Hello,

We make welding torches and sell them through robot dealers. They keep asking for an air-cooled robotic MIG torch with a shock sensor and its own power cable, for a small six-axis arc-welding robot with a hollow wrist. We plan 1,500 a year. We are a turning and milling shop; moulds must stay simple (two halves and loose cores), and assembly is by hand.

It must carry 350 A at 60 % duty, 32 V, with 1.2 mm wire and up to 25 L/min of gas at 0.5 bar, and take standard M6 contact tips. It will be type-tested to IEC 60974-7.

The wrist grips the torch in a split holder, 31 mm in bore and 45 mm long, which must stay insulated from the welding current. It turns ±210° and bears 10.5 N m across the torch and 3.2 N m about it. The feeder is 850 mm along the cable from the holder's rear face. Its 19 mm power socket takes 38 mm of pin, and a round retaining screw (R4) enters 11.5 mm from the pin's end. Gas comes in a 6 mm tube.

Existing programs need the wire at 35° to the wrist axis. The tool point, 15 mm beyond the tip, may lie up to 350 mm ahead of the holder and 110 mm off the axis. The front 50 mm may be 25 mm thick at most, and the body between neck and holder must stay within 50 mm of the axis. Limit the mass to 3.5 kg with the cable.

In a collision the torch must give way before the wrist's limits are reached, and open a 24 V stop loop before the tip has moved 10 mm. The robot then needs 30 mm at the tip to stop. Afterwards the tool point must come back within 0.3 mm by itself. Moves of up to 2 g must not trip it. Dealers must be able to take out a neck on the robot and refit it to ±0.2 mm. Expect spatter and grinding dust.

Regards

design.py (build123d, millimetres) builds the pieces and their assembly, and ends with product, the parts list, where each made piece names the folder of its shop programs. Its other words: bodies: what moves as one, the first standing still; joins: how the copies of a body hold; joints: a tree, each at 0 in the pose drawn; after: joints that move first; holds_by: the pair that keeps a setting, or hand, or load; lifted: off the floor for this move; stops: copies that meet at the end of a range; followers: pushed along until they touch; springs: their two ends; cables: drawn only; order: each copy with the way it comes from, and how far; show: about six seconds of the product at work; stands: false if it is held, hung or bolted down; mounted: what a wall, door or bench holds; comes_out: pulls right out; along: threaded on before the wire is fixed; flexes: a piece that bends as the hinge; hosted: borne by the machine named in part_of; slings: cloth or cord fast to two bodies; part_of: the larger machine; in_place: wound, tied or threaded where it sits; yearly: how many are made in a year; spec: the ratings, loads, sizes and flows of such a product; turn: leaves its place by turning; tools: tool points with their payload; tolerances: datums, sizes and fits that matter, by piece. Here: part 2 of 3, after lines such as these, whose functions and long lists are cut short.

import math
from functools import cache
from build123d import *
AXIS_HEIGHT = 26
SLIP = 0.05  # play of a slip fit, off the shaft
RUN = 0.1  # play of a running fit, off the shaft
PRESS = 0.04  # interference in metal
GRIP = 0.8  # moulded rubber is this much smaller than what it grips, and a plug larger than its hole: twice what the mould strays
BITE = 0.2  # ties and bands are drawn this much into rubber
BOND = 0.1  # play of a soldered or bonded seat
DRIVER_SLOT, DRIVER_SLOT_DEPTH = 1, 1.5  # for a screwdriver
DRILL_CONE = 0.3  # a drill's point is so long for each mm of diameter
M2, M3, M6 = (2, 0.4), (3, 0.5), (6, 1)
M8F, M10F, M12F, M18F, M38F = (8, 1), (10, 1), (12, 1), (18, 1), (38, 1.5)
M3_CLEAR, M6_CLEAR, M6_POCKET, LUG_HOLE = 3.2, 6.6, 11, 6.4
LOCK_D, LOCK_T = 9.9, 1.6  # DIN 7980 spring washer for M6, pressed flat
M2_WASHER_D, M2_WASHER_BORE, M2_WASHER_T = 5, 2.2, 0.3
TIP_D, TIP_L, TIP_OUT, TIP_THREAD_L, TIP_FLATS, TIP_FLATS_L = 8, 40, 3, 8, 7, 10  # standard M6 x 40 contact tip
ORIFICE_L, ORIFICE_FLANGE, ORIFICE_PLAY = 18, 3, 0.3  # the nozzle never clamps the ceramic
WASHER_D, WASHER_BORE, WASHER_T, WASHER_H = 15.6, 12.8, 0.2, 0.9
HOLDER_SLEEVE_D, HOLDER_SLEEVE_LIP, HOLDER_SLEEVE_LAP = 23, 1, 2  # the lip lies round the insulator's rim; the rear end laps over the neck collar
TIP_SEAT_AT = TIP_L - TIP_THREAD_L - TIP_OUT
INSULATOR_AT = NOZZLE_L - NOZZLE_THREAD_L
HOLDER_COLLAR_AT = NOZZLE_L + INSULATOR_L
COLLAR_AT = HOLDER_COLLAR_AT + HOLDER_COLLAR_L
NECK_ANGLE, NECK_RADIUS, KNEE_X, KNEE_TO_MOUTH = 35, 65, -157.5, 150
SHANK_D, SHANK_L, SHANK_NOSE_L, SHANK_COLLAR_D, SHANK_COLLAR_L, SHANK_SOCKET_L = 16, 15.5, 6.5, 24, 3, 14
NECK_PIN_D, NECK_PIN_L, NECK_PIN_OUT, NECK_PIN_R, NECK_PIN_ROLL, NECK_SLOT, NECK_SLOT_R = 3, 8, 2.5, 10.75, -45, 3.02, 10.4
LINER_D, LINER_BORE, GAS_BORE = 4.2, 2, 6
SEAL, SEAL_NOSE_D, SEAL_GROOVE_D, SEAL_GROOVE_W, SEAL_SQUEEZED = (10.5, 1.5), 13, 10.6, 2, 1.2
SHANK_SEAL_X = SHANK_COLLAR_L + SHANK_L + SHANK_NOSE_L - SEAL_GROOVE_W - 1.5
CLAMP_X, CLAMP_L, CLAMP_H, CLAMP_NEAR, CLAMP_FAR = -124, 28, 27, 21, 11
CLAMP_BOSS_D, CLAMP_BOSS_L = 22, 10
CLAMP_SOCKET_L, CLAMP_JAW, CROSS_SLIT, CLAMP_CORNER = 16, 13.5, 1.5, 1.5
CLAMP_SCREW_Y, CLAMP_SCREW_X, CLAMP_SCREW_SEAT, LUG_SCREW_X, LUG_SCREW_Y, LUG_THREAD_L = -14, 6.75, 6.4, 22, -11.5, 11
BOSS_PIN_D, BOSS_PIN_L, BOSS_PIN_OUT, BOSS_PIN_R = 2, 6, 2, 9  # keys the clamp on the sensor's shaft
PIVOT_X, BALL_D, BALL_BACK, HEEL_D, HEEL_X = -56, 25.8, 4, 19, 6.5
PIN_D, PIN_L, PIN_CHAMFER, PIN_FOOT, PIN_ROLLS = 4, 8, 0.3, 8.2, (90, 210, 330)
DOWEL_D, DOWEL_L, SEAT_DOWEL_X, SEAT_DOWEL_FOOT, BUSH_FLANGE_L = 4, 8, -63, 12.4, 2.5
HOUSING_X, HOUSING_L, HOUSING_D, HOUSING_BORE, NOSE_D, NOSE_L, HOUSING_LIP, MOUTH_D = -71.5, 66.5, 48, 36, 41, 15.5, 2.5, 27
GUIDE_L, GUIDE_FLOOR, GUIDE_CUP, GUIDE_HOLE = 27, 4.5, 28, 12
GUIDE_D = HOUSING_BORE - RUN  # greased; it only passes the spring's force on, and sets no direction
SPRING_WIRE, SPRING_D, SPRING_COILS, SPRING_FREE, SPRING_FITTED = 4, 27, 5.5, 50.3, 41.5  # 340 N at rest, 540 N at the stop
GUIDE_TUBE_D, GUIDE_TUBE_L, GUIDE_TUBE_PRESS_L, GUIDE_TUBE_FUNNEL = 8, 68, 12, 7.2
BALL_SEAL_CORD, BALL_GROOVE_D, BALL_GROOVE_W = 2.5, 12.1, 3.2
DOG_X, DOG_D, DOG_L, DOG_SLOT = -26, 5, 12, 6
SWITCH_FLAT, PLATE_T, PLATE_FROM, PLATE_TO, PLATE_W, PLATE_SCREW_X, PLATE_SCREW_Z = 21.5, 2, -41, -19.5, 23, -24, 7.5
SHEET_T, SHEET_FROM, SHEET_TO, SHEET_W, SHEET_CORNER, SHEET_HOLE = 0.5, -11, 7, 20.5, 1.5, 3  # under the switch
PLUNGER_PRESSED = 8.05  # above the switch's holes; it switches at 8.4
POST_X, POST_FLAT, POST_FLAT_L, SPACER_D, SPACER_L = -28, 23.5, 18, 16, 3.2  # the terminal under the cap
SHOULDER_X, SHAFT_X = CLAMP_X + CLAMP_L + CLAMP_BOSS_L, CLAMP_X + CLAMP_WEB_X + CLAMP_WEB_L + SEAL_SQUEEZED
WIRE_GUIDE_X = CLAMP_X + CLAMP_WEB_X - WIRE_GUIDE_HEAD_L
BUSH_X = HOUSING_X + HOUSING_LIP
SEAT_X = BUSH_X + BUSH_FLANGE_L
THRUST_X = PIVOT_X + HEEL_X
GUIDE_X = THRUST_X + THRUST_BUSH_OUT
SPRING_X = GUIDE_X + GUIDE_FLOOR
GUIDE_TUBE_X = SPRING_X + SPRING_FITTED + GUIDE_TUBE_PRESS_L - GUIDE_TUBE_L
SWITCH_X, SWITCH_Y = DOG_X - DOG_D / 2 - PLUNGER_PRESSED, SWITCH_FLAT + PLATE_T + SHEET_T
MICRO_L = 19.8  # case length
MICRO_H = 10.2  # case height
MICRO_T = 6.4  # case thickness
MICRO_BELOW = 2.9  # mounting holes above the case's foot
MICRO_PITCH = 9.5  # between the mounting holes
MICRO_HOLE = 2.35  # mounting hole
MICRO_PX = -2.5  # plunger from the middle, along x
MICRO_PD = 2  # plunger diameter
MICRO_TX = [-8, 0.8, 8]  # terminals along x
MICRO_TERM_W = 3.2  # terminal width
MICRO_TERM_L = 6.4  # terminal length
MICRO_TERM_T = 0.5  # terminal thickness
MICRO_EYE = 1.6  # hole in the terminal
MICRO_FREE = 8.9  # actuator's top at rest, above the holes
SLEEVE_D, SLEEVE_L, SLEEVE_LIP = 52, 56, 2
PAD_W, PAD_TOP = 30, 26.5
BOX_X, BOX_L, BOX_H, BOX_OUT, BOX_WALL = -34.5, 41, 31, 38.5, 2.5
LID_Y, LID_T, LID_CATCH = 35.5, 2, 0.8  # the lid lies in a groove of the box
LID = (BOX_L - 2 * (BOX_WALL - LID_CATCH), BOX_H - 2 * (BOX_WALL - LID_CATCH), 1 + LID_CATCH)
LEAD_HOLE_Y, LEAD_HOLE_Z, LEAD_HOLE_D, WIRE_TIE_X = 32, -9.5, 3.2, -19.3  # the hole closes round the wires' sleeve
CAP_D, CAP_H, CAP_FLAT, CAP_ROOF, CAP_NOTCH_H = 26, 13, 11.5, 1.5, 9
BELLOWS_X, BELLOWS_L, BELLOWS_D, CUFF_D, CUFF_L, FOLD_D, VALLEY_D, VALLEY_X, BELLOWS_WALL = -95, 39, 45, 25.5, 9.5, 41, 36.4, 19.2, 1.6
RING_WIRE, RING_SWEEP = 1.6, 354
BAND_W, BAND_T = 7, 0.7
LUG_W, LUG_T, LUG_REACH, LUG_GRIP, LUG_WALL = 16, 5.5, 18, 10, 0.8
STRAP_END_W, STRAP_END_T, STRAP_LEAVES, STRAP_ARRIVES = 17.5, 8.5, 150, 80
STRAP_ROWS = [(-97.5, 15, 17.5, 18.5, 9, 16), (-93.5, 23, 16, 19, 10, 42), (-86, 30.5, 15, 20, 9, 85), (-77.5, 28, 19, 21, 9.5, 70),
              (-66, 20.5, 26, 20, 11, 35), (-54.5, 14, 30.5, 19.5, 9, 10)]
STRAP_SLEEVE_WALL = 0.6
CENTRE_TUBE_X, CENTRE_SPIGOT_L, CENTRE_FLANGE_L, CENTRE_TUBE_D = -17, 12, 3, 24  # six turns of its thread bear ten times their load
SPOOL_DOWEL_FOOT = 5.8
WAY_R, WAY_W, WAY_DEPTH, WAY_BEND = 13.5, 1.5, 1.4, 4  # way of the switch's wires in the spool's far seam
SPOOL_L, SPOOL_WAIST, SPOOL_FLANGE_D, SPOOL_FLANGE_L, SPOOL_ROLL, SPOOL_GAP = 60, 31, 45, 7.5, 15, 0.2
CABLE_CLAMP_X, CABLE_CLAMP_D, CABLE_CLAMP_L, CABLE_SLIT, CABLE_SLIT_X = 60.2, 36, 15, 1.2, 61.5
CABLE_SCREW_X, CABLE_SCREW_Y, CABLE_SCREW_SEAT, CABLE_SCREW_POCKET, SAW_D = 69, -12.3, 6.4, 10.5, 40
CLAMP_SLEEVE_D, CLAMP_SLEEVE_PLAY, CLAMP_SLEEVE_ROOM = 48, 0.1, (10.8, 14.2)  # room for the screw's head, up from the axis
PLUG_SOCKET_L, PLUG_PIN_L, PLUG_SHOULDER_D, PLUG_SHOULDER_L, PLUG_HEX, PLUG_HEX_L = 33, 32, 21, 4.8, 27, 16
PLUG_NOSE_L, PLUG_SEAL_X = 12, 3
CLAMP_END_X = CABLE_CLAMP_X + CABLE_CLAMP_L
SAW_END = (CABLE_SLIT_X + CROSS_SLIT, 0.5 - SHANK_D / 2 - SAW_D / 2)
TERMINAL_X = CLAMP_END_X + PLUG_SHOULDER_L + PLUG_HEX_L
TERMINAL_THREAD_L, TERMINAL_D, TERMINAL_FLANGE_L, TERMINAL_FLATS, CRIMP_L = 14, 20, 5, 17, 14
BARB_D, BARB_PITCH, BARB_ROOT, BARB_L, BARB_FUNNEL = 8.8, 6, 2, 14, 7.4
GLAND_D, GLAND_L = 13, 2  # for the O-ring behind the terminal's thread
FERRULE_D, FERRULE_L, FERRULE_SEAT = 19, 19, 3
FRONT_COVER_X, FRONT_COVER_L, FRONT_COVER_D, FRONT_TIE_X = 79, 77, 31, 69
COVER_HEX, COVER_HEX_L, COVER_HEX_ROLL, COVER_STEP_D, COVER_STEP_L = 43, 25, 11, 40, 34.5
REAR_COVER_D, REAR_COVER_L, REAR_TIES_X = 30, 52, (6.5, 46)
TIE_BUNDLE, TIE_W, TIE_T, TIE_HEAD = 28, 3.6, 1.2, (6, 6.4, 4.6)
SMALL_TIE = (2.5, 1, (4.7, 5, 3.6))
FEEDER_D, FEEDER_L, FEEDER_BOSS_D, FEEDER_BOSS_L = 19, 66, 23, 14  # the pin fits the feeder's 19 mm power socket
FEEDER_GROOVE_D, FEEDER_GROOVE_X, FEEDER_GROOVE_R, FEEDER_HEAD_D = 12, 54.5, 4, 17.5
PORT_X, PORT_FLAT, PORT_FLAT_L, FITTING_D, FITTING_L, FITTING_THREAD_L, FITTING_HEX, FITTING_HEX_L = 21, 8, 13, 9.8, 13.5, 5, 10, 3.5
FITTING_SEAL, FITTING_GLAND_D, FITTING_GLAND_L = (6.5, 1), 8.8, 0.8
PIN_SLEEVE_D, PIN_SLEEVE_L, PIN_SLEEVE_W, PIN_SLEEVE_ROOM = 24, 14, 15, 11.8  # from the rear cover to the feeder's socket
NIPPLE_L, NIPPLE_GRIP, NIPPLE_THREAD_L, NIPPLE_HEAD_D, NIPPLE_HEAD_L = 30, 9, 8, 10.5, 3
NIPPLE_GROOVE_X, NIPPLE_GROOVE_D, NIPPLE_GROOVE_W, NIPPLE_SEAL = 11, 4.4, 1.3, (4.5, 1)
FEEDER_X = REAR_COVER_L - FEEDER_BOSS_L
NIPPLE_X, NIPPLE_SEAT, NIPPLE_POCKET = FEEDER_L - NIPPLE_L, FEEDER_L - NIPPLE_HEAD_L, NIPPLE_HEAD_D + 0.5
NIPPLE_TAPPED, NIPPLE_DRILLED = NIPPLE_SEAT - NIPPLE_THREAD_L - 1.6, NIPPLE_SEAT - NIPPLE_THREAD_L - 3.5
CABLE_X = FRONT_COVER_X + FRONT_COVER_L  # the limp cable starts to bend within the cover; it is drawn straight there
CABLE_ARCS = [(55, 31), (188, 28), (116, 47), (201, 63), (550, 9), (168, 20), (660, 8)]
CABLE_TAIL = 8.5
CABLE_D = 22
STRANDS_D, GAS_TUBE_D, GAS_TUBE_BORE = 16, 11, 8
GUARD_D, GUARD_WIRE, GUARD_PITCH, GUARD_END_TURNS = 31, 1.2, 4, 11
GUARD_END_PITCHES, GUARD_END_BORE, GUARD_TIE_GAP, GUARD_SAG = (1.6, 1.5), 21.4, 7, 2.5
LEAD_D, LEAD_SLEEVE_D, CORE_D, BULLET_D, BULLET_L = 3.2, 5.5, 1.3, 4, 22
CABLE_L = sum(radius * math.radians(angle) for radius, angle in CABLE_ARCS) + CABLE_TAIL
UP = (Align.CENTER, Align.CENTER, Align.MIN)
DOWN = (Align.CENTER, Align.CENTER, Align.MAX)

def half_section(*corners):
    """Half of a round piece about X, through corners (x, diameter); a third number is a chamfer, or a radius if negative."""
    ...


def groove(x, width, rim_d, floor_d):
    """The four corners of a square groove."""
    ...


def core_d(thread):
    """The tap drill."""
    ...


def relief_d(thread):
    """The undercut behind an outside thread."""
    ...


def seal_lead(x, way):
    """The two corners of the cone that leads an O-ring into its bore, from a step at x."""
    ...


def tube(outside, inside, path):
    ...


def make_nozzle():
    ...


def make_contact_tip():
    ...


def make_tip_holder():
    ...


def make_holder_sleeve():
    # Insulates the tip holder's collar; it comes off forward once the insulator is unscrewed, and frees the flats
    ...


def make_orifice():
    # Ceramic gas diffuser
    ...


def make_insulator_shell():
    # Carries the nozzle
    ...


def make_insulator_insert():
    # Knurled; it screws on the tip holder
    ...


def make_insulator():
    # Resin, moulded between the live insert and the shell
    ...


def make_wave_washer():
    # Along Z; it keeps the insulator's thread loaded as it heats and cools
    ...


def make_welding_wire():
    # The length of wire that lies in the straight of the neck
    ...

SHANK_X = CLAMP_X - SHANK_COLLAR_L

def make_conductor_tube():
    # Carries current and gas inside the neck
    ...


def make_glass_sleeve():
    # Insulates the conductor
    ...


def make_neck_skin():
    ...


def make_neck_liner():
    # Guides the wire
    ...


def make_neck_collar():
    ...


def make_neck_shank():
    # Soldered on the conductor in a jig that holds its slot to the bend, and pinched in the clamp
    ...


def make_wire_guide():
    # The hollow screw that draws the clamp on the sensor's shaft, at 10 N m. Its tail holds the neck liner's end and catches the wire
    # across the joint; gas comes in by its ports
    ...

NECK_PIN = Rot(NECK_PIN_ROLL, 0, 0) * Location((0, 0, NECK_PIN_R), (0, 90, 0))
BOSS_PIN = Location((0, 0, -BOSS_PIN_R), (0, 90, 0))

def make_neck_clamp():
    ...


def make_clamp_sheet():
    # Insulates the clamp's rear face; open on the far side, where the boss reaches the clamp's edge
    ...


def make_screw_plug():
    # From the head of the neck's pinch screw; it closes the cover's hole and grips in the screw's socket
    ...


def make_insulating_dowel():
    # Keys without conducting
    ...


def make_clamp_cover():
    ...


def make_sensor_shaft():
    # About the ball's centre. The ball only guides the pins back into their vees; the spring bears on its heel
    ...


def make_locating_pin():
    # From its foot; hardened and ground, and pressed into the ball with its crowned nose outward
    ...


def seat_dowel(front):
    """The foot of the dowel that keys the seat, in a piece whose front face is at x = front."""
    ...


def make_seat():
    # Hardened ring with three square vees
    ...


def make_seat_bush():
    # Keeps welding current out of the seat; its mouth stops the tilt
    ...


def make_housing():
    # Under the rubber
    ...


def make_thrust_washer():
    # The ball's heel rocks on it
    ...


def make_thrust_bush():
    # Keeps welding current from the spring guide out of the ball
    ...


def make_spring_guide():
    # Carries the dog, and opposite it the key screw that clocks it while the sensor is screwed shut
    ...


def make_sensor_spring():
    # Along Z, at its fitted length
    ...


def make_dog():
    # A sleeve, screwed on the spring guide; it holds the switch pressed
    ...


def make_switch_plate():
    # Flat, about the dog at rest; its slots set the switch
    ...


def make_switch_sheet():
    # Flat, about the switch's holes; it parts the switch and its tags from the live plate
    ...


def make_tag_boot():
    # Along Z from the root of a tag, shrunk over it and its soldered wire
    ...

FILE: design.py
def make_switch_case():
    top = MICRO_H - MICRO_BELOW
    with BuildPart() as case:
        with Locations((0, top - MICRO_H / 2, MICRO_T / 2)):
            Box(MICRO_L, MICRO_H, MICRO_T)
        chamfer(case.edges().filter_by(Axis.Z), 0.4)
        with Locations((-MICRO_PITCH / 2, 0, MICRO_T / 2), (MICRO_PITCH / 2, 0, MICRO_T / 2)):
            Cylinder(MICRO_HOLE / 2, MICRO_T, mode=Mode.SUBTRACT)
        with Locations(Location((MICRO_PX, top - 1, MICRO_T / 2), (90, 0, 0))):
            Cylinder(MICRO_PD / 2 + 0.05, 2.4, mode=Mode.SUBTRACT)  # the plunger's guide
        with BuildSketch(Plane.XY.offset(MICRO_T - 1.2)):
            with Locations((0, top - MICRO_H / 2)):
                Rectangle(MICRO_L, MICRO_H)
                Rectangle(MICRO_L - 0.4, MICRO_H - 0.4, mode=Mode.SUBTRACT)
        extrude(amount=0.15, mode=Mode.SUBTRACT)  # joint of case and cover
    return case.part


def make_switch_plunger():
    foot = MICRO_H - MICRO_BELOW - 1.2
    with BuildPart() as plunger:
        with Locations(Location((MICRO_PX, (MICRO_FREE + foot) / 2, MICRO_T / 2), (90, 0, 0))):
            Cylinder(MICRO_PD / 2, MICRO_FREE - foot)
        fillet(plunger.edges().group_by(Axis.Y)[-1], MICRO_PD / 5)
    return plunger.part


def make_switch_terminals():
    with BuildPart() as tabs:
        with Locations(*[(x, -MICRO_BELOW - MICRO_TERM_L / 2, MICRO_T / 2) for x in MICRO_TX]):
            Box(MICRO_TERM_T, MICRO_TERM_L, MICRO_TERM_W)
        with Locations(*[Location((x, -MICRO_BELOW - MICRO_TERM_L + 2.2, MICRO_T / 2), (0, 90, 0)) for x in MICRO_TX]):
            Cylinder(MICRO_EYE / 2, 2, mode=Mode.SUBTRACT)
    return tabs.part


def make_terminal_spacer():
    # Brings the current out through the rubber to the strap's lug
    with BuildPart() as spacer:
        revolve(half_section((0, LUG_HOLE), (0, SPACER_D, 0.3), (SPACER_L, SPACER_D, 0.3), (SPACER_L, LUG_HOLE)), Axis.X)
    return spacer.part


def make_guide_tube():
    # Carries liner and gas to the ball's centre
    press = GUIDE_TUBE_L - GUIDE_TUBE_PRESS_L
    with BuildPart() as guide:
        revolve(half_section(
            (0, GAS_BORE), (0, GUIDE_TUBE_D - 1.2), (1.2, GUIDE_TUBE_D), (press - 0.2, GUIDE_TUBE_D), (press, GUIDE_TUBE_D + PRESS),
            (GUIDE_TUBE_L, GUIDE_TUBE_D + PRESS, 0.3), (GUIDE_TUBE_L, GAS_BORE, (GUIDE_TUBE_FUNNEL - GAS_BORE) / 2)), Axis.X)
    return guide.part


def make_centre_tube():
    """Closes the sensor, carries the spool and ends in the cable clamp; about the spool's front face."""
    flange, floor, socket = CENTRE_TUBE_X + CENTRE_SPIGOT_L, SPRING_X + SPRING_FITTED, CLAMP_END_X - PLUG_SOCKET_L
    step, nose = flange + CENTRE_FLANGE_L, socket + PLUG_NOSE_L
    with BuildPart() as centre:
        revolve(half_section(
            (CENTRE_TUBE_X, GUIDE_CUP, 0.3), (CENTRE_TUBE_X, M38F[0], 1), *groove(flange - 3, 3, M38F[0], relief_d(M38F))[:3], (flange, HOUSING_D, 0.3),
            (step, HOUSING_D, 0.5), (step, CABLE_CLAMP_D), (0, CABLE_CLAMP_D), (0, CENTRE_TUBE_D), (CABLE_CLAMP_X, CENTRE_TUBE_D),
            (CABLE_CLAMP_X, CABLE_CLAMP_D), (CLAMP_END_X, CABLE_CLAMP_D, 0.6), (CLAMP_END_X, SHANK_D, 0.6), (nose, SHANK_D), *seal_lead(nose, -1),
            (socket, SEAL_NOSE_D), (socket, GAS_BORE + 1, 1),
            (floor + GUIDE_TUBE_PRESS_L, GAS_BORE + 1), (floor + GUIDE_TUBE_PRESS_L, GUIDE_TUBE_D), (floor, GUIDE_TUBE_D, 0.3), (floor, GUIDE_CUP)), Axis.X)
        with Locations((CABLE_SLIT_X, 0, 0)):
            Box(CROSS_SLIT, CABLE_CLAMP_D, CABLE_CLAMP_D, align=(Align.MIN, Align.MAX, Align.CENTER), mode=Mode.SUBTRACT)
        with BuildSketch():  # the saw's path
            with Locations((SAW_END[0] + CABLE_CLAMP_L, SAW_END[1])):
                SlotCenterToCenter(2 * CABLE_CLAMP_L, SAW_D)
        extrude(amount=CABLE_SLIT / 2, both=True, mode=Mode.SUBTRACT)
        with Locations((CABLE_SCREW_X, CABLE_SCREW_Y, 0)):
            Cylinder(M6[0] / 2, CABLE_CLAMP_D, mode=Mode.SUBTRACT)
            Cylinder(M6_CLEAR / 2, CABLE_CLAMP_D, align=UP, mode=Mode.SUBTRACT)
        with Locations((CABLE_SCREW_X, CABLE_SCREW_Y, CABLE_SCREW_SEAT)):
            Cylinder(CABLE_SCREW_POCKET / 2, CABLE_CLAMP_D, align=UP, mode=Mode.SUBTRACT)
        with Locations(*[Rot(SPOOL_ROLL + roll, 0, 0) * Pos(SPOOL_L / 2, 0, SPOOL_DOWEL_FOOT) for roll in (0, 180)]):
            Cylinder((DOWEL_D + BOND) / 2, DOWEL_L, align=UP, mode=Mode.SUBTRACT)
    return centre.part


# In through one flange, along under the waist, and out through the other
WAY = [(SPOOL_FLANGE_L / 2, SPOOL_FLANGE_D / 2 + 2), (SPOOL_FLANGE_L / 2, WAY_R), (SPOOL_L - SPOOL_FLANGE_L / 2, WAY_R),
       (SPOOL_L - SPOOL_FLANGE_L / 2, SPOOL_FLANGE_D / 2 + 2)]


def make_spool_half():
    """The waist fits the wrist's split holder."""
    rear, bore = SPOOL_L - SPOOL_FLANGE_L, CENTRE_TUBE_D + BOND
    with BuildPart() as spool:
        revolve(half_section(
            (0, bore, 0.5), (0, SPOOL_FLANGE_D, 0.5), (SPOOL_FLANGE_L, SPOOL_FLANGE_D, 0.5), (SPOOL_FLANGE_L, SPOOL_WAIST), (rear, SPOOL_WAIST),
            (rear, SPOOL_FLANGE_D, 0.5), (SPOOL_L, SPOOL_FLANGE_D, 0.5), (SPOOL_L, bore, 0.5)), Axis.X)
        split(bisect_by=Plane.XY.offset(SPOOL_GAP))
        with Locations((SPOOL_L / 2, 0, 0)):
            Cylinder((DOWEL_D + BOND) / 2, SPOOL_DOWEL_FOOT + DOWEL_L + 0.3, align=UP, mode=Mode.SUBTRACT)  # for the dowel that keys it
        with BuildSketch(Plane.XY.offset(SPOOL_GAP)):  # half of the wires' way under the holder
            with BuildLine():
                FilletPolyline(*WAY, radius=WAY_BEND)
            trace(line_width=WAY_W)
        extrude(amount=WAY_DEPTH, both=True, mode=Mode.SUBTRACT)
    return spool.part


# ---------------------------------------------------------------- rubber round the sensor

@cache
def sensor_cover_body():
    """About the spool's front face."""
    with BuildPart() as body:
        revolve(half_section((-SLEEVE_L, 0), (-SLEEVE_L, SLEEVE_D, -0.8), (0, SLEEVE_D, -1.5), (0, 0)), Axis.X)
        with BuildSketch(Plane.XY.offset(PAD_TOP)):
            with Locations((POST_X, 0)):
                RectangleRounded(PAD_W, PAD_W, 1.5)
        extrude(amount=-PAD_TOP / 2)
        with BuildSketch(Plane.XZ):
            with Locations((BOX_X, 0)):
                RectangleRounded(BOX_L, BOX_H, 1.2)
        extrude(amount=-BOX_OUT)
    return body.part


@cache
def sensor_cover_bore():
    with BuildPart() as bore:
        revolve(half_section(
            (-SLEEVE_L, 0), (-SLEEVE_L, HOUSING_D - GRIP), (-SLEEVE_LIP, HOUSING_D - GRIP), (-SLEEVE_LIP, CABLE_CLAMP_D + 0.4), (0, CABLE_CLAMP_D + 0.4),
            (0, 0)), Axis.X)
    return bore.part


@cache
def switch_room():
    with BuildPart() as room:
        with BuildSketch(Plane.XZ):
            with Locations((BOX_X, 0)):
                RectangleRounded(BOX_L - 2 * BOX_WALL, BOX_H - 2 * BOX_WALL, 1)
        extrude(amount=-BOX_OUT)
        with BuildSketch(Plane.XZ.offset(-LID_Y)):
            with Locations((BOX_X, 0)):
                RectangleRounded(*LID)
        extrude(amount=-LID_T)
    return room.part


def lead_hole(length):
    # For the switch's wires, from inside the box toward the spool
    with BuildPart() as hole:
        with Locations(Location((BOX_X + BOX_L / 2 - BOX_WALL, LEAD_HOLE_Y, LEAD_HOLE_Z), (0, 90, 0))):
            Cylinder(LEAD_HOLE_D / 2, length, align=UP)
    return hole.part


def make_sensor_cover():
    with BuildPart() as cover:
        add(sensor_cover_body())
        add([sensor_cover_bore(), switch_room(), lead_hole(BOX_WALL)], mode=Mode.SUBTRACT)
        with Locations((POST_X, 0, 0)):
            Cylinder((SPACER_D - GRIP) / 2, PAD_TOP, align=UP, mode=Mode.SUBTRACT)
    return cover.part


def make_switch_lid():
    # Flat; it is bent into the groove in the box's far side
    with BuildPart() as lid:
        with BuildSketch():
            RectangleRounded(*LID)
        extrude(amount=LID_T)
    return lid.part


@cache
def cap_body():
    """Along Z, standing on the pad; the strap leaves toward +X."""
    with BuildPart() as body:
        with BuildSketch():
            Circle(CAP_D / 2)
            with PolarLocations(CAP_FLAT + 2, 3, start_angle=-50, angular_range=150):
                Rectangle(4, CAP_D, mode=Mode.SUBTRACT)
        extrude(amount=CAP_H)
        fillet(body.faces().sort_by(Axis.Z)[-1].edges(), 1)
    return body.part


def make_terminal_cap():
    lug = POST_FLAT + SPACER_L + LUG_T - PAD_TOP
    with BuildPart() as cap:
        add(cap_body())
        with BuildSketch(Plane.XY.offset(lug + LOCK_T)):
            RegularPolygon((10 - GRIP) / 2, 6, major_radius=False)  # grips the M6 hexagon head
        extrude(amount=CAP_H - CAP_ROOF - lug - LOCK_T, mode=Mode.SUBTRACT)
        Cylinder((LOCK_D + 0.1) / 2, lug + LOCK_T, align=UP, mode=Mode.SUBTRACT)  # catches under the head's corners
        with BuildSketch():
            with Locations((CAP_D / 2, 0)):
                SlotCenterToCenter(CAP_D, SPACER_D + 1)
        extrude(amount=lug + 0.4, mode=Mode.SUBTRACT)
        with Locations((LUG_REACH - LUG_GRIP - 1, 0, 0)):
            Box(CAP_D, STRAP_END_W + 0.5, CAP_NOTCH_H, align=(Align.MIN, Align.CENTER, Align.MIN), mode=Mode.SUBTRACT)
    return cap.part


BELLOWS_SKIN = [(0, CUFF_D + 1.4), *groove(0.9, BAND_W + 0.2, CUFF_D + 1.4, CUFF_D), (CUFF_L, CUFF_D + 1.4), (CUFF_L + 2, FOLD_D, -2.5),
                (VALLEY_X - 2, FOLD_D, -2), (VALLEY_X - 1.3, VALLEY_D, -0.6),
                (VALLEY_X + 1.3, VALLEY_D, -0.6), (VALLEY_X + 2.6, BELLOWS_D - 4, -2), (VALLEY_X + 7, BELLOWS_D, -3), (BELLOWS_L, BELLOWS_D)]
BELLOWS_BORE = [(0, CLAMP_BOSS_D - GRIP), (CUFF_L + 1.3, CLAMP_BOSS_D - GRIP, -1.5), (CUFF_L + 3.3, FOLD_D - 2 * BELLOWS_WALL, -1),
                (VALLEY_X - 3.4, FOLD_D - 2 * BELLOWS_WALL, -0.7), (VALLEY_X - 2.7, VALLEY_D - 2 * BELLOWS_WALL, -1.5),
                (VALLEY_X + 2.4, VALLEY_D - 2 * BELLOWS_WALL, -1.5), (VALLEY_X + 3.7, NOSE_D - 4), (VALLEY_X + 7, NOSE_D - GRIP), (BELLOWS_L, NOSE_D - GRIP)]


def make_bellows():
    with BuildPart() as bellows:
        revolve(half_section(*BELLOWS_SKIN, *BELLOWS_BORE[::-1]), Axis.X)
    return bellows.part


def make_bellows_ring():
    """About Z."""
    with BuildPart() as ring:
        with BuildSketch(Plane.XZ):
            with Locations(((VALLEY_D + RING_WIRE) / 2, 0)):
                Circle(RING_WIRE / 2)
        revolve(axis=Axis.Z, revolution_arc=RING_SWEEP)
    return ring.part


def make_band(d):
    """Stainless ear clamp, the ear toward +Z."""
    with BuildPart() as band:
        with BuildSketch(Plane.YZ):
            Circle(d / 2 + BAND_T)
            with Locations((0, d / 2 + 1)):
                RectangleRounded(6, 5, 1.4)
                RectangleRounded(6 - 2 * BAND_T, 5 - 2 * BAND_T, 0.7, mode=Mode.SUBTRACT)
            Circle(d / 2 + BAND_T)
            Circle((d - BITE) / 2, mode=Mode.SUBTRACT)
        extrude(amount=BAND_W)
    return band.part


# ---------------------------------------------------------------- current strap

CLAMP_LUG = Location((CLAMP_X + LUG_SCREW_X, LUG_SCREW_Y, CLAMP_H / 2), (0, 0, STRAP_ARRIVES))
POST_LUG = Location((POST_X, 0, POST_FLAT + SPACER_L), (0, 0, STRAP_LEAVES))


def make_lug():
    # The strap's pressed end: flat on z = 0 about its hole, the braid toward +X. The strands run on through the palm, where they
    # are pressed solid with the tube, and the screw clamps both
    with BuildPart() as lug:
        with BuildSketch():
            Circle(LUG_W / 2)
            Rectangle(LUG_REACH - LUG_GRIP - 0.2, LUG_W - 0.2, align=(Align.MIN, Align.CENTER))
            Circle(LUG_HOLE / 2, mode=Mode.SUBTRACT)
        extrude(amount=LUG_T)
        for inside, depth, mode in ((STRAP_SLEEVE_WALL, LUG_GRIP + 0.8, Mode.ADD), (STRAP_SLEEVE_WALL + LUG_WALL, LUG_GRIP, Mode.SUBTRACT)):
            with BuildSketch(Plane((LUG_REACH, 0, STRAP_END_T / 2), (0, 1, 0), (1, 0, 0))):
                Ellipse(STRAP_END_W / 2 - inside, STRAP_END_T / 2 - inside)
            extrude(amount=-depth, mode=mode)
    return lug.part


def strap_body(inside):
    """The strap from lug to lug, so far inside its sleeve's skin; about the spool's front face."""
    clamp_end, post_end = [[(*(lug * Pos(LUG_REACH + k, 0, STRAP_END_T / 2)).position, STRAP_END_W, STRAP_END_T, 0) for k in (0, 3)]
                           for lug in (CLAMP_LUG, POST_LUG)]
    rows = clamp_end + STRAP_ROWS + post_end[::-1]
    points = [Vector(row[:3]) for row in rows]
    with BuildPart() as body:
        for k, (*_, width, thickness, roll) in enumerate(rows):
            way = (points[min(k + 1, len(rows) - 1)] - points[max(k - 1, 0)]).normalized()
            level = way.cross(Vector(0, 0, 1)).normalized()
            across = level * math.cos(math.radians(roll)) + level.cross(way) * math.sin(math.radians(roll))
            with BuildSketch(Plane(points[k], across, way)):
                Ellipse(width / 2 - inside, thickness / 2 - inside)
        loft()
        for end in body.faces().filter_by(GeomType.PLANE):  # straight within the lugs
            extrude(end, amount=LUG_GRIP)
    return body.part


def make_strap_sleeve():
    with BuildPart() as sleeve:
        add(strap_body(0))
        add(strap_body(STRAP_SLEEVE_WALL), mode=Mode.SUBTRACT)
    return sleeve.part


def make_strap_braid():
    # Carries the current round the joint
    return strap_body(STRAP_SLEEVE_WALL + LUG_WALL)


# ---------------------------------------------------------------- cable ends

def terminal_socket(mouth, way):
    """The corners of the seat for a cable terminal, from its mouth inward: gland, thread and core hole."""
    gland, tapped, drilled = [mouth + way * depth for depth in (GLAND_L, TERMINAL_THREAD_L + 1.5, TERMINAL_THREAD_L + 3)]
    return [(mouth, GLAND_D + 0.6), (mouth + way * 0.3, GLAND_D), (gland, GLAND_D), (gland, M12F[0], 0.2), (tapped, M12F[0]), (tapped, core_d(M12F)),
            (drilled, core_d(M12F))]


def make_cable_plug():
    # Pinched in the cable clamp
    d, nose, hexagon = SHANK_D - SLIP, SEAL_NOSE_D - RUN, PLUG_PIN_L + PLUG_SHOULDER_L
    length = hexagon + PLUG_HEX_L
    with BuildPart() as plug:
        with BuildSketch(Plane.YZ.offset(hexagon)):
            RegularPolygon(PLUG_HEX / 2, 6, major_radius=False)
        extrude(amount=PLUG_HEX_L)
        revolve(half_section(
            (0, 0), (0, nose, 0.6), *groove(PLUG_SEAL_X, SEAL_GROOVE_W, nose, SEAL_GROOVE_D), (PLUG_NOSE_L, nose), (PLUG_NOSE_L, d, 0.6),
            (PLUG_PIN_L, d), (PLUG_PIN_L, PLUG_SHOULDER_D, 0.3), (hexagon, PLUG_SHOULDER_D), (hexagon, 0)), Axis.X)
        socket = terminal_socket(length, -1)
        revolve(half_section((0, 0), (length, 0), *socket, (socket[-1][0], GAS_BORE + 1, 1), (0, GAS_BORE + 1)), Axis.X, mode=Mode.SUBTRACT)
    return plug.part


def make_cable_terminal():
    # About the face that seats, the cable toward +X
    crimp = TERMINAL_FLANGE_L + CRIMP_L
    barbs = [corner for x in (crimp, crimp + BARB_PITCH) for corner in (*groove(x, BARB_ROOT, BARB_D, GAS_TUBE_BORE)[1:], (x + BARB_ROOT + 0.4, BARB_D))]
    with BuildPart() as terminal:
        revolve(half_section(
            (-TERMINAL_THREAD_L, GAS_BORE, 0.8), (-TERMINAL_THREAD_L, M12F[0], 0.7), *groove(-GLAND_L, GLAND_L, M12F[0], relief_d(M12F))[:3],
            (0, TERMINAL_D, 0.3), (TERMINAL_FLANGE_L, TERMINAL_D, 0.3), (TERMINAL_FLANGE_L, STRANDS_D), (TERMINAL_FLANGE_L + FERRULE_SEAT, STRANDS_D, 0.3),
            (TERMINAL_FLANGE_L + FERRULE_SEAT, GAS_TUBE_D), (crimp, GAS_TUBE_D, 0.5), *barbs, (crimp + BARB_L, GAS_TUBE_BORE - 0.1),
            (crimp + BARB_L, GAS_BORE, (BARB_FUNNEL - GAS_BORE) / 2)), Axis.X)
        with Locations(*[(TERMINAL_FLANGE_L / 2, 0, side * (TERMINAL_FLATS / 2 + 1)) for side in (1, -1)]):
            Box(TERMINAL_FLANGE_L, TERMINAL_D, 2, mode=Mode.SUBTRACT)
    return terminal.part


def make_ferrule():
    # Crimps the strands on the terminal, and through them the gas tube on its first barb
    with BuildPart() as ferrule:
        revolve(half_section((0, STRANDS_D), (0, FERRULE_D), (FERRULE_L, FERRULE_D), (FERRULE_L, STRANDS_D)), Axis.X)
    return ferrule.part


def make_sleeve_half():
    """Two of them insulate the cable clamp, and one mould makes both; about the spool's front face."""
    front, rear, bore = CABLE_CLAMP_X + CLAMP_SLEEVE_PLAY, FRONT_COVER_X - CLAMP_SLEEVE_PLAY, CABLE_CLAMP_D + SLIP
    with BuildPart() as sleeve:
        revolve(half_section((front, bore), (front, CLAMP_SLEEVE_D, 0.5), (rear, CLAMP_SLEEVE_D, 0.5), (rear, bore)), Axis.X)
        split(bisect_by=Plane.XY)
        with Locations((CABLE_SCREW_X, CABLE_SCREW_Y, 0)):
            Cylinder(CLAMP_SLEEVE_ROOM[0] / 2, CLAMP_SLEEVE_ROOM[1], align=UP, mode=Mode.SUBTRACT)
    return sleeve.part


def tie_groove(x, d):
    return groove(x - TIE_W / 2 - 0.4, TIE_W + 0.8, d, TIE_BUNDLE)


@cache
def front_cover_body():
    with BuildPart() as body:
        with BuildSketch(Plane.YZ):
            hexagon = RegularPolygon(COVER_HEX / 2, 6, major_radius=False, rotation=90)
            fillet(hexagon.vertices(), 3)
        extrude(amount=COVER_HEX_L)
        revolve(half_section((0, 0), (0, COVER_HEX + 8), (COVER_HEX_L - 5.5, COVER_HEX + 8), (COVER_HEX_L, COVER_STEP_D), (COVER_HEX_L, 0)), Axis.X,
                mode=Mode.INTERSECT)
        revolve(half_section(
            (COVER_HEX_L, 0), (COVER_HEX_L, COVER_STEP_D), (COVER_STEP_L, COVER_STEP_D, -1), (COVER_STEP_L, FRONT_COVER_D),
            *tie_groove(FRONT_TIE_X, FRONT_COVER_D), (FRONT_COVER_L, FRONT_COVER_D, -0.6), (FRONT_COVER_L, 0)), Axis.X)
    return body.part


@cache
def front_cover_room():
    hexagon = TERMINAL_X - FRONT_COVER_X
    with BuildPart() as room:
        with BuildSketch(Plane.YZ):
            RegularPolygon((PLUG_HEX - GRIP) / 2, 6, major_radius=False, rotation=90)
        extrude(amount=hexagon)
        revolve(half_section(
            (hexagon, 0), (hexagon, PLUG_HEX - 1), (COVER_STEP_L - 4, PLUG_HEX - 1), (COVER_STEP_L, CABLE_D + 0.6), (FRONT_TIE_X - 8, CABLE_D + 0.6),
            (FRONT_TIE_X - 6, CABLE_D - GRIP), (FRONT_COVER_L, CABLE_D - GRIP), (FRONT_COVER_L, 0)), Axis.X)
    return room.part


def make_front_cover():
    with BuildPart() as cover:
        add(front_cover_body())
        add(front_cover_room(), mode=Mode.SUBTRACT)
    return cover.part


REAR_COVER_SKIN = [(0, REAR_COVER_D, -0.8), *tie_groove(REAR_TIES_X[0], REAR_COVER_D), *tie_groove(REAR_TIES_X[1], REAR_COVER_D),
                   (REAR_COVER_L, REAR_COVER_D, -0.8)]
REAR_COVER_BORE = [(0, CABLE_D - GRIP), (FEEDER_X, CABLE_D - GRIP), (FEEDER_X, FEEDER_BOSS_D - GRIP), (REAR_COVER_L, FEEDER_BOSS_D - GRIP)]


def make_rear_cover():
    with BuildPart() as cover:
        revolve(half_section(*REAR_COVER_SKIN, *REAR_COVER_BORE[::-1]), Axis.X)
    return cover.part


def feeder_blank():
    """Turned and bored, before groove and port."""
    socket, core = terminal_socket(0, 1), core_d(M8F)
    with BuildPart() as blank:
        revolve(half_section(
            (0, FEEDER_BOSS_D, 0.6), (FEEDER_BOSS_L, FEEDER_BOSS_D, 0.4), (FEEDER_BOSS_L, FEEDER_D), (FEEDER_GROOVE_X, FEEDER_D),
            (FEEDER_GROOVE_X, FEEDER_HEAD_D), (FEEDER_L, FEEDER_HEAD_D, 1), (FEEDER_L, NIPPLE_POCKET), (NIPPLE_SEAT, NIPPLE_POCKET),
            (NIPPLE_SEAT, M8F[0], 0.2), (NIPPLE_TAPPED, M8F[0]), (NIPPLE_TAPPED, core), (NIPPLE_DRILLED, core),
            (NIPPLE_DRILLED - DRILL_CONE * (core - GAS_BORE), GAS_BORE), (socket[-1][0], GAS_BORE), *socket[::-1]), Axis.X)
    return blank.part


def make_feeder_pin():
    with BuildPart() as pin:
        add(feeder_blank())
        with Locations(Location((FEEDER_GROOVE_X, 0, 0), (0, 90, 0))):
            Torus(FEEDER_GROOVE_D / 2 + FEEDER_GROOVE_R, FEEDER_GROOVE_R, mode=Mode.SUBTRACT)  # round groove for the feeder's retaining screw
        with Locations(Location((PORT_X, -PORT_FLAT, 0), (90, 0, 0))):
            Box(PORT_FLAT_L, FEEDER_D, 3, align=UP, mode=Mode.SUBTRACT)
            Cylinder(M6[0] / 2, PORT_FLAT - 1, align=DOWN, mode=Mode.SUBTRACT)
            Cylinder(core_d(M6) / 2, PORT_FLAT, align=DOWN, mode=Mode.SUBTRACT)
    return pin.part


def make_pin_sleeve():
    """Covers the feeder pin outside its socket, and the gas fitting; about the feeder pin's front face."""
    end, bore = FEEDER_BOSS_L + PIN_SLEEVE_L, FEEDER_D - GRIP
    with BuildPart() as sleeve:
        revolve(half_section((FEEDER_BOSS_L, 0), (FEEDER_BOSS_L, PIN_SLEEVE_D), (end, PIN_SLEEVE_D), (end, 0)), Axis.X)
        with Locations((FEEDER_BOSS_L + PIN_SLEEVE_L / 2, 0, 0)):
            Box(PIN_SLEEVE_L, PORT_FLAT + FITTING_L, PIN_SLEEVE_W, align=(Align.CENTER, Align.MAX, Align.CENTER))
        revolve(half_section((FEEDER_BOSS_L, 0), (FEEDER_BOSS_L, bore), (end, bore), (end, 0)), Axis.X, mode=Mode.SUBTRACT)
        with Locations(Location((PORT_X, 0, 0), (90, 0, 0))):
            Cylinder(PIN_SLEEVE_ROOM / 2, 2 * FITTING_L, align=UP, mode=Mode.SUBTRACT)
    return sleeve.part


def make_liner_nipple():
    # Crimped on the liner, which it draws out as it is unscrewed; it takes the wire from the feed rolls and keeps gas out of the feeder
    d, head = GAS_BORE - RUN, NIPPLE_L - NIPPLE_HEAD_L
    with BuildPart() as nipple:
        revolve(half_section(
            (0, LINER_D), (0, d, 0.2), *groove(NIPPLE_GROOVE_X, NIPPLE_GROOVE_W, d, NIPPLE_GROOVE_D), (head - NIPPLE_THREAD_L, d),
            (head - NIPPLE_THREAD_L, M8F[0], 0.7), *groove(head - 2, 2, M8F[0], relief_d(M8F))[:3], (head, NIPPLE_HEAD_D), (NIPPLE_L, NIPPLE_HEAD_D, 0.3),
            (NIPPLE_L, LINER_BORE, 1), (NIPPLE_GRIP, LINER_BORE), (NIPPLE_GRIP, LINER_D)), Axis.X)
        with Locations((NIPPLE_L, 0, 0)):
            Box(2 * DRIVER_SLOT_DEPTH, NIPPLE_HEAD_D, DRIVER_SLOT, mode=Mode.SUBTRACT)  # screwdriver slot
    return nipple.part


def make_fitting_body():
    """Along Z, for 6 mm gas tube."""
    with BuildPart() as body:
        Cylinder(FITTING_D / 2, FITTING_L, align=UP)
        chamfer(body.edges().sort_by(Axis.Z)[-1], 0.5)
        with BuildSketch():
            RegularPolygon(FITTING_HEX / 2, 6, major_radius=False)
        extrude(amount=FITTING_HEX_L)
        Cylinder(FITTING_GLAND_D / 2, FITTING_GLAND_L, align=UP, mode=Mode.SUBTRACT)
        Cylinder(M6[0] / 2, 2 * FITTING_THREAD_L)
        with BuildSketch(Plane.XY.offset(-FITTING_THREAD_L)):
            RegularPolygon(1.5, 6, major_radius=False)  # key socket
        extrude(amount=FITTING_L, mode=Mode.SUBTRACT)
        with Locations((0, 0, FITTING_L)):
            Cylinder(3.1, FITTING_L - 2, align=DOWN, mode=Mode.SUBTRACT)
            Cylinder(4, 5, align=DOWN, mode=Mode.SUBTRACT)
    return body.part


def make_fitting_collar():
    with BuildPart() as collar:
        with Locations((0, 0, FITTING_L - 3.5)):
            Cylinder(3.95, 5, align=UP)
        with Locations((0, 0, FITTING_L + 1.3)):
            Cylinder(FITTING_D / 2 + 1, 1.6, align=UP)
        chamfer(collar.faces().sort_by(Axis.Z)[-1].edges(), 0.4)
        Cylinder(3.1, 2 * FITTING_L, align=UP, mode=Mode.SUBTRACT)
    return collar.part


def make_tie(d, width=TIE_W, thickness=TIE_T, head=TIE_HEAD, lead=0, lead_roll=0):
    """A cable tie drawn closed about X, its head toward +Z; it may take in a lead, so many degrees round from the head."""
    r, top = (d - BITE) / 2, (d - BITE) / 2 + (0 if lead_roll else lead)
    with BuildPart() as tie:
        with BuildSketch(Plane.YZ) as bundle:
            Circle(r)
            if lead:
                spread = math.asin((r - lead / 2) / (r + lead / 2))
                touch = [(k * math.cos(spread), z + k * math.sin(spread)) for k, z in ((r, 0), (lead / 2, r + lead / 2))]
                with Locations(Rot(0, 0, lead_roll)):
                    Polygon(*touch, *[(-y, z) for y, z in touch[::-1]], align=None)
                    with Locations((0, r + lead / 2)):
                        Circle(lead / 2)
            inside = bundle.sketch
            offset(amount=thickness)
            add(inside, mode=Mode.SUBTRACT)
        extrude(amount=width / 2, both=True)
        with BuildSketch(Plane.XY.offset(top + 0.3)):
            RectangleRounded(head[0], head[1], head[0] / 5)
        extrude(amount=head[2])
        fillet(tie.faces().sort_by(Axis.Z)[-1].edges(), head[0] / 8)
    return tie.part


def make_bullet():
    """A bullet terminal in its clear sleeve."""
    with BuildPart() as bullet:
        revolve(half_section((0, 0), (0, BULLET_D - 0.6, 0.3), (BULLET_L / 2, BULLET_D - 0.6), (BULLET_L / 2 + 1, BULLET_D), (BULLET_L, BULLET_D, 0.5),
                             (BULLET_L, 0)), Axis.X)
    return bullet.part


# ---------------------------------------------------------------- cable, about the front cover's end

def along_cable(s):
    """The place on the cable's centre line, s from the front cover: +X along it, +Y to the outside of its bend."""
    x = y = heading = 0
    for radius, angle in CABLE_ARCS:
        turn = min(max(s, 0) / radius, math.radians(angle))
        x += radius * (math.sin(heading + turn) - math.sin(heading))
        y += radius * (math.cos(heading + turn) - math.cos(heading))
        heading, s = heading + turn, s - radius * turn
    return Location((x + s * math.cos(heading), y - s * math.sin(heading), 0), (0, 0, -math.degrees(heading)))


def cable_line(front, rear):
    """The centre line, from x = front along the torch to x = rear in the rear cover."""
    with BuildLine() as line:
        edge = Line((front - CABLE_X, 0), (0, 0))
        for radius, angle in CABLE_ARCS:
            edge = JernArc(edge @ 1, edge % 1, radius, -angle)
        Line(edge @ 1, edge @ 1 + (edge % 1) * (CABLE_TAIL + rear))
    return line.wire()


def stripped(length):
    """The ends of a layer of the cable that stops so far short of the terminals' seats."""
    return TERMINAL_X + length, FEEDER_X - length


SHEATH_ENDS, STRANDS_ENDS = stripped(TERMINAL_FLANGE_L + FERRULE_L + 1), stripped(TERMINAL_FLANGE_L + FERRULE_SEAT + 0.5)
TWIST_X = CABLE_X - 1  # the whole cable takes the wrist's twist; it is drawn in the straight before this place


def make_cable_sheath():
    return tube(CABLE_D, STRANDS_D + 0.2, cable_line(TWIST_X, SHEATH_ENDS[1]))


def make_sheath_end():
    # In the front cover
    return tube(CABLE_D, STRANDS_D + 0.2, Line((SHEATH_ENDS[0] - CABLE_X, 0), (TWIST_X - CABLE_X, 0)))


def make_cable_strands():
    # Round the gas tube
    return tube(STRANDS_D, GAS_TUBE_D, cable_line(TWIST_X, STRANDS_ENDS[1]))


def make_strands_end():
    # In the front cover
    return tube(STRANDS_D, GAS_TUBE_D, Line((STRANDS_ENDS[0] - CABLE_X, 0), (TWIST_X - CABLE_X, 0)))


def make_cable_gas_tube():
    # Round the liner
    return tube(GAS_TUBE_D - 0.2, GAS_TUBE_BORE, cable_line(*stripped(TERMINAL_FLANGE_L + CRIMP_L)))


def make_main_liner():
    # Guides the wire from the feeder to the sensor; its cut end is ground to a chamfer
    return tube(LINER_D, LINER_BORE, cable_line(GUIDE_TUBE_X + 0.5, FEEDER_X + NIPPLE_X + NIPPLE_GRIP))


# Along the cable: where the close-wound ends of the guard stop, and where its two ties lie
GUARD_GRIPS = (3 + GUARD_END_TURNS * GUARD_END_PITCHES[0], CABLE_L - 1 - GUARD_END_TURNS * GUARD_END_PITCHES[1])
GUARD_TIES = (GUARD_GRIPS[0] + GUARD_PITCH + GUARD_TIE_GAP / 2, GUARD_GRIPS[1] - GUARD_PITCH - GUARD_TIE_GAP / 2)


def guard_sag(s):
    """The open coils lie off the cable's centre: outward in the first bend, inward at the feeder end."""
    return GUARD_SAG * (min(max(2 - s / 90, 0), 1) - min(max(2 - (CABLE_L - s) / 70, 0), 1))


@cache
def guard_points():
    """Where the guard's wire passes the cable's level, outside and inside by turns: half a coil joins each to the next."""
    close, wide = (GUARD_END_BORE + GUARD_WIRE) / 2, (GUARD_D - GUARD_WIRE) / 2
    first, last = GUARD_TIES[0] + GUARD_TIE_GAP / 2, GUARD_TIES[1] - GUARD_TIE_GAP / 2
    count = 2 * round((last - first) / GUARD_PITCH) + 1
    front = [(GUARD_GRIPS[0] - k * GUARD_END_PITCHES[0] / 2, close, 0) for k in range(2 * GUARD_END_TURNS, -1, -1)]
    rear = [(GUARD_GRIPS[1] + k * GUARD_END_PITCHES[1] / 2, close, 0) for k in range(2 * GUARD_END_TURNS + 1)]
    opening = [GUARD_GRIPS[0] + k * GUARD_PITCH / 3 for k in (1, 2, 3)]
    closing = [GUARD_GRIPS[1] - k * GUARD_PITCH / 2 for k in (2, 1)]
    middle = opening + [first + k * (last - first) / count for k in range(count + 1)] + closing
    stations = front + [(s, wide, guard_sag(s)) for s in middle] + rear
    return [(along_cable(s) * Pos(0, sag + radius * (-1) ** k, 0)).position for k, (s, radius, sag) in enumerate(stations)]


def make_guard_spring():
    points = guard_points()
    with BuildPart() as guard:
        coils = Wire([Edge.make_tangent_arc(a, (0, 0, (-1) ** k), b) for k, (a, b) in enumerate(zip(points, points[1:]))])
        with BuildSketch(Plane(points[0])):
            Circle(GUARD_WIRE / 2)
        sweep(path=coils, is_frenet=False)
    return guard.part

# ---------------------------------------------------------------- standard parts, along Z

def make_screw(thread, length, head_d, head_h, key, dome=False):
    with BuildPart() as screw:
        Cylinder(head_d / 2, head_h, align=UP)
        if dome:
            fillet(screw.edges().sort_by(Axis.Z)[-1], 0.8 * head_h)
        else:
            chamfer(screw.edges().sort_by(Axis.Z)[-1], head_h / 10)
        Cylinder(thread[0] / 2, length, align=DOWN)
        chamfer(screw.edges().sort_by(Axis.Z)[0], 0.6 * thread[1])
        with BuildSketch(Plane.XY.offset(head_h)):
            RegularPolygon(key / 2, 6, major_radius=False)
        extrude(amount=-0.55 * head_h, mode=Mode.SUBTRACT)
    return screw.part


def make_hexagon_screw(thread, length, flats, head_h):
    with BuildPart() as screw:
        Cylinder(thread[0] / 2, length, align=DOWN)
        chamfer(screw.edges().sort_by(Axis.Z)[0], 0.6 * thread[1])
        with BuildSketch():
            RegularPolygon(flats / 2, 6, major_radius=False)
        extrude(amount=head_h)
    return screw.part


def make_spring_washer():
    with BuildPart() as washer:
        Cylinder(LOCK_D / 2, LOCK_T, align=UP)
        Cylinder(LOCK_D / 2 - LOCK_T, LOCK_T, align=UP, mode=Mode.SUBTRACT)
        with Locations(Location((LOCK_D / 2, 0, LOCK_T / 2), (30, 0, 0))):
            Box(LOCK_D / 2, 0.3, 4 * LOCK_T, mode=Mode.SUBTRACT)  # the slanting split
    return washer.part


def make_switch_washer():
    with BuildPart() as washer:
        Cylinder(M2_WASHER_D / 2, M2_WASHER_T, align=UP)
        Cylinder(M2_WASHER_BORE / 2, M2_WASHER_T, align=UP, mode=Mode.SUBTRACT)
    return washer.part


def make_pin(d, length):
    with BuildPart() as pin:
        Cylinder(d / 2, length, align=UP)
        chamfer(pin.edges().filter_by(GeomType.CIRCLE), 0.075 * d)
    return pin.part


def make_o_ring(bore, cord):
    with BuildPart() as ring:
        Torus((bore + cord) / 2, cord / 2)
    return ring.part


# ---------------------------------------------------------------- places

TORCH = Pos(0, 0, AXIS_HEIGHT)
KNEE = TORCH * Pos(KNEE_X, 0, 0)
MOUTH = KNEE * Rot(0, 0, NECK_ANGLE) * Pos(-KNEE_TO_MOUTH, 0, 0)
CABLE = TORCH * Pos(CABLE_X, 0, 0)
REAR = CABLE * along_cable(CABLE_L)
Z_TO_X, X_TO_Z, Z_TO_Y = Rot(0, 90, 0), Rot(0, -90, 0), Rot(-90, 0, 0)
SWITCH = TORCH * Location(Plane((SWITCH_X, SWITCH_Y, -MICRO_PX), (0, 0, 1), (0, 1, 0)))
DOG = TORCH * Pos(DOG_X, GUIDE_D / 2, 0)
SPOOL = TORCH * Rot(SPOOL_ROLL, 0, 0)
# The faces under the four M6 heads: neck clamp, cable clamp, the strap's two lugs
M6_SEATS = [TORCH * Location((CLAMP_X + CLAMP_SCREW_X, CLAMP_SCREW_Y, -CLAMP_SCREW_SEAT), (180, 0, 0)),
            TORCH * Pos(CABLE_SCREW_X, CABLE_SCREW_Y, CABLE_SCREW_SEAT), TORCH * CLAMP_LUG * Pos(0, 0, LUG_T), TORCH * POST_LUG * Pos(0, 0, LUG_T)]
ON_WASHER = Pos(0, 0, LOCK_T)
PORT = REAR * Pos(FEEDER_X + PORT_X, -PORT_FLAT, 0) * Rot(90, 0, 0)
REAR_TERMINAL = REAR * Pos(FEEDER_X, 0, 0) * Rot(0, 0, 180)
FRONT_BULLETS = [TORCH * Location((54, 47.5, -9.5), (0, 0, 2)), TORCH * Location((54, 45, -14.5), (0, 0, 8))]
SLEEVE_TIES = [TORCH * Location((85.5, 46, -10.5), (0, 0, -19)) * Rot(70, 0, 0), REAR * Location((28, -23, -9.5), (0, 0, 7)) * Rot(170, 0, 0)]
REAR_BULLETS = [REAR * Location((46 + 3 * side, 106, BULLET_D / 2 - AXIS_HEIGHT), (0, 0, 100 - 5 * side)) for side in (1, -1)]


def at(x, frame=TORCH):
    return frame * Pos(x, 0, 0)


def point(frame, x=0, y=0, z=0):
    return [round(v, 3) for v in (frame * Pos(x, y, z)).position]


def way(frame, x=0, y=0, z=0):
    return [round(v, 6) for v in ((frame * Pos(x, y, z)).position - frame.position).normalized()]


if __name__ == "__main__":
    dowel, pin, half = make_insulating_dowel(), make_locating_pin(), make_spool_half()
    terminal, ferrule, bullet, sleeve_half = make_cable_terminal(), make_ferrule(), make_bullet(), make_sleeve_half()
    seal, cover_tie, sleeve_tie = make_o_ring(*SEAL), make_tie(TIE_BUNDLE), make_tie(LEAD_SLEEVE_D + BITE, *SMALL_TIE)
    pinch_screw, plate_screw, switch_screw = make_screw(M6, 16, 10, 6, 5), make_screw(M3, 6, 5.7, 1.65, 2, True), make_screw(M2, 10, 3.8, 2, 1.5)
    spring_washer, switch_washer, lug, boot = make_spring_washer(), make_switch_washer(), make_lug(), make_tag_boot()
    assembly = Compound(children=[
        MOUTH * make_nozzle(),  # Nozzle-1
        at(-TIP_OUT, MOUTH) * make_contact_tip(),  # Contact tip-1
        at(-TIP_OUT, MOUTH) * make_welding_wire(),  # Welding wire-1
        at(INSULATOR_AT - ORIFICE_L, MOUTH) * make_orifice(),  # Orifice-1
        at(TIP_SEAT_AT, MOUTH) * make_tip_holder(),  # Tip holder-1
        at(HOLDER_COLLAR_AT - HOLDER_SLEEVE_LIP, MOUTH) * make_holder_sleeve(),  # Holder sleeve-1
        at(INSULATOR_AT, MOUTH) * make_insulator(),  # Insulator-1
        at(INSULATOR_AT, MOUTH) * make_insulator_shell(),  # Insulator shell-1
        at(INSULATOR_AT, MOUTH) * make_insulator_insert(),  # Insulator insert-1
        at(HOLDER_COLLAR_AT - WASHER_H, MOUTH) * Z_TO_X * make_wave_washer(),  # Wave washer-1
        at(COLLAR_AT, MOUTH) * make_neck_collar(),  # Neck collar-1
        KNEE * make_conductor_tube(),  # Conductor tube-1
        KNEE * make_glass_sleeve(),  # Glass sleeve-1
        KNEE * make_neck_skin(),  # Neck skin-1
        KNEE * make_neck_liner(),  # Neck liner-1
        at(WIRE_GUIDE_X) * make_wire_guide(),  # Wire guide-1
        at(SHANK_X) * Rot(NECK_PIN_ROLL, 0, 0) * make_neck_shank(),  # Neck shank-1
        at(SHANK_X + SHANK_SEAL_X + SEAL_GROOVE_W / 2) * Z_TO_X * seal,  # Shank seal-1
        at(CLAMP_X) * make_neck_clamp(),  # Neck clamp-1
        at(CLAMP_X - NECK_PIN_OUT) * NECK_PIN * make_pin(NECK_PIN_D, NECK_PIN_L),  # Neck pin-1
        at(SHOULDER_X + BOSS_PIN_OUT - BOSS_PIN_L) * BOSS_PIN * make_pin(BOSS_PIN_D, BOSS_PIN_L),  # Boss pin-1
        at(CLAMP_X) * make_clamp_cover(),  # Clamp cover-1
        at(CLAMP_X + CLAMP_L) * make_clamp_sheet(),  # Clamp sheet-1
        M6_SEATS[0] * ON_WASHER * Pos(0, 0, 6) * X_TO_Z * make_screw_plug(),  # Screw plug-1
        *[seat * spring_washer for seat in M6_SEATS],  # Spring washer
        *[seat * ON_WASHER * pinch_screw for seat in M6_SEATS[:2]],  # Pinch screw
        at(SHAFT_X - SEAL_SQUEEZED / 2) * Z_TO_X * seal,  # Spigot seal-1
        at(PIVOT_X) * make_sensor_shaft(),  # Sensor shaft-1
        at(PIVOT_X) * Z_TO_X * make_o_ring(GUIDE_TUBE_D, BALL_SEAL_CORD),  # Sensor seal-1
        *[at(PIVOT_X) * Rot(roll, 0, 0) * Pos(0, 0, PIN_FOOT) * X_TO_Z * pin for roll in PIN_ROLLS],  # Locating pin
        at(SEAT_X) * make_seat(),  # Seat-1
        at(BUSH_X) * make_seat_bush(),  # Seat bush-1
        TORCH * seat_dowel(0) * X_TO_Z * dowel,  # Insulating dowel-1
        at(HOUSING_X) * make_housing(),  # Housing-1
        at(THRUST_X) * make_thrust_washer(),  # Thrust washer-1
        at(THRUST_X) * make_thrust_bush(),  # Thrust bush-1
        at(GUIDE_X) * make_spring_guide(),  # Spring guide-1
        TORCH * Location((DOG_X, -GUIDE_D / 2, 0), (90, 0, 0)) * make_screw(M3, 4, 5.5, 3, 2.5),  # Key screw-1
        at(SPRING_X) * Z_TO_X * make_sensor_spring(),  # Sensor spring-1
        DOG * Rot(0, 0, 90) * make_dog(),  # Dog-1
        DOG * Pos(0, DOG_L, 0) * Z_TO_Y * make_screw(M3, 16, 5.7, 1.65, 2, True),  # Dog screw-1
        TORCH * Pos(DOG_X, SWITCH_FLAT, 0) * Z_TO_Y * make_switch_plate(),  # Switch plate-1
        *[TORCH * Pos(PLATE_SCREW_X, SWITCH_FLAT + PLATE_T, side * PLATE_SCREW_Z) * Z_TO_Y * plate_screw for side in (1, -1)],  # Plate screw
        SWITCH * Pos(0, 0, -SHEET_T) * make_switch_sheet(),  # Switch sheet-1
        SWITCH * make_switch_case(),  # Switch case-1
        SWITCH * make_switch_terminals(),  # Switch terminals-1
        *[SWITCH * Location((x, -MICRO_BELOW, MICRO_T / 2), (90, 0, 0)) * boot for x in MICRO_TX],  # Tag boot
        SWITCH * Pos(0, PLUNGER_PRESSED - MICRO_FREE, 0) * make_switch_plunger(),  # Switch plunger-1
        *[SWITCH * Pos(side * MICRO_PITCH / 2, 0, MICRO_T) * switch_washer for side in (1, -1)],  # Switch washer
        *[SWITCH * Pos(side * MICRO_PITCH / 2, 0, MICRO_T + M2_WASHER_T) * switch_screw for side in (1, -1)],  # Switch screw
        TORCH * Pos(WIRE_TIE_X, LEAD_HOLE_Y, LEAD_HOLE_Z) * Rot(90, 0, 0) * make_tie(2 * CORE_D + BITE, *SMALL_TIE),  # Wire tie-1
        TORCH * make_sensor_cover(),  # Sensor cover-1
        TORCH * Pos(BOX_X, LID_Y, 0) * Z_TO_Y * make_switch_lid(),  # Switch lid-1
        TORCH * Pos(POST_X, 0, POST_FLAT) * X_TO_Z * make_terminal_spacer(),  # Terminal spacer-1
        TORCH * POST_LUG * lug,  # Post lug-1
        M6_SEATS[3] * ON_WASHER * make_hexagon_screw(M6, 16, 10, 4),  # Terminal screw-1
        TORCH * Location((POST_X, 0, PAD_TOP), (0, 0, STRAP_LEAVES)) * make_terminal_cap(),  # Terminal cap-1
        TORCH * make_strap_sleeve(),  # Strap sleeve-1
        TORCH * make_strap_braid(),  # Strap braid-1
        TORCH * CLAMP_LUG * lug,  # Clamp lug-1
        M6_SEATS[2] * ON_WASHER * make_screw(M6, 16, 10.5, 3.3, 4, True),  # Lug screw-1
        at(BELLOWS_X) * make_bellows(),  # Bellows-1
        at(BELLOWS_X + VALLEY_X) * Z_TO_X * make_bellows_ring(),  # Bellows ring-1
        at(BELLOWS_X + 1) * Rot(-85, 0, 0) * make_band(CUFF_D),  # Small band-1
        at(BELLOWS_X + BELLOWS_L - BAND_W - 0.5) * Rot(-135, 0, 0) * make_band(BELLOWS_D),  # Large band-1
        at(GUIDE_TUBE_X) * make_guide_tube(),  # Guide tube-1
        TORCH * make_centre_tube(),  # Centre tube-1
        SPOOL * Pos(SPOOL_L / 2, 0, SPOOL_DOWEL_FOOT) * X_TO_Z * dowel,  # Insulating dowel-2
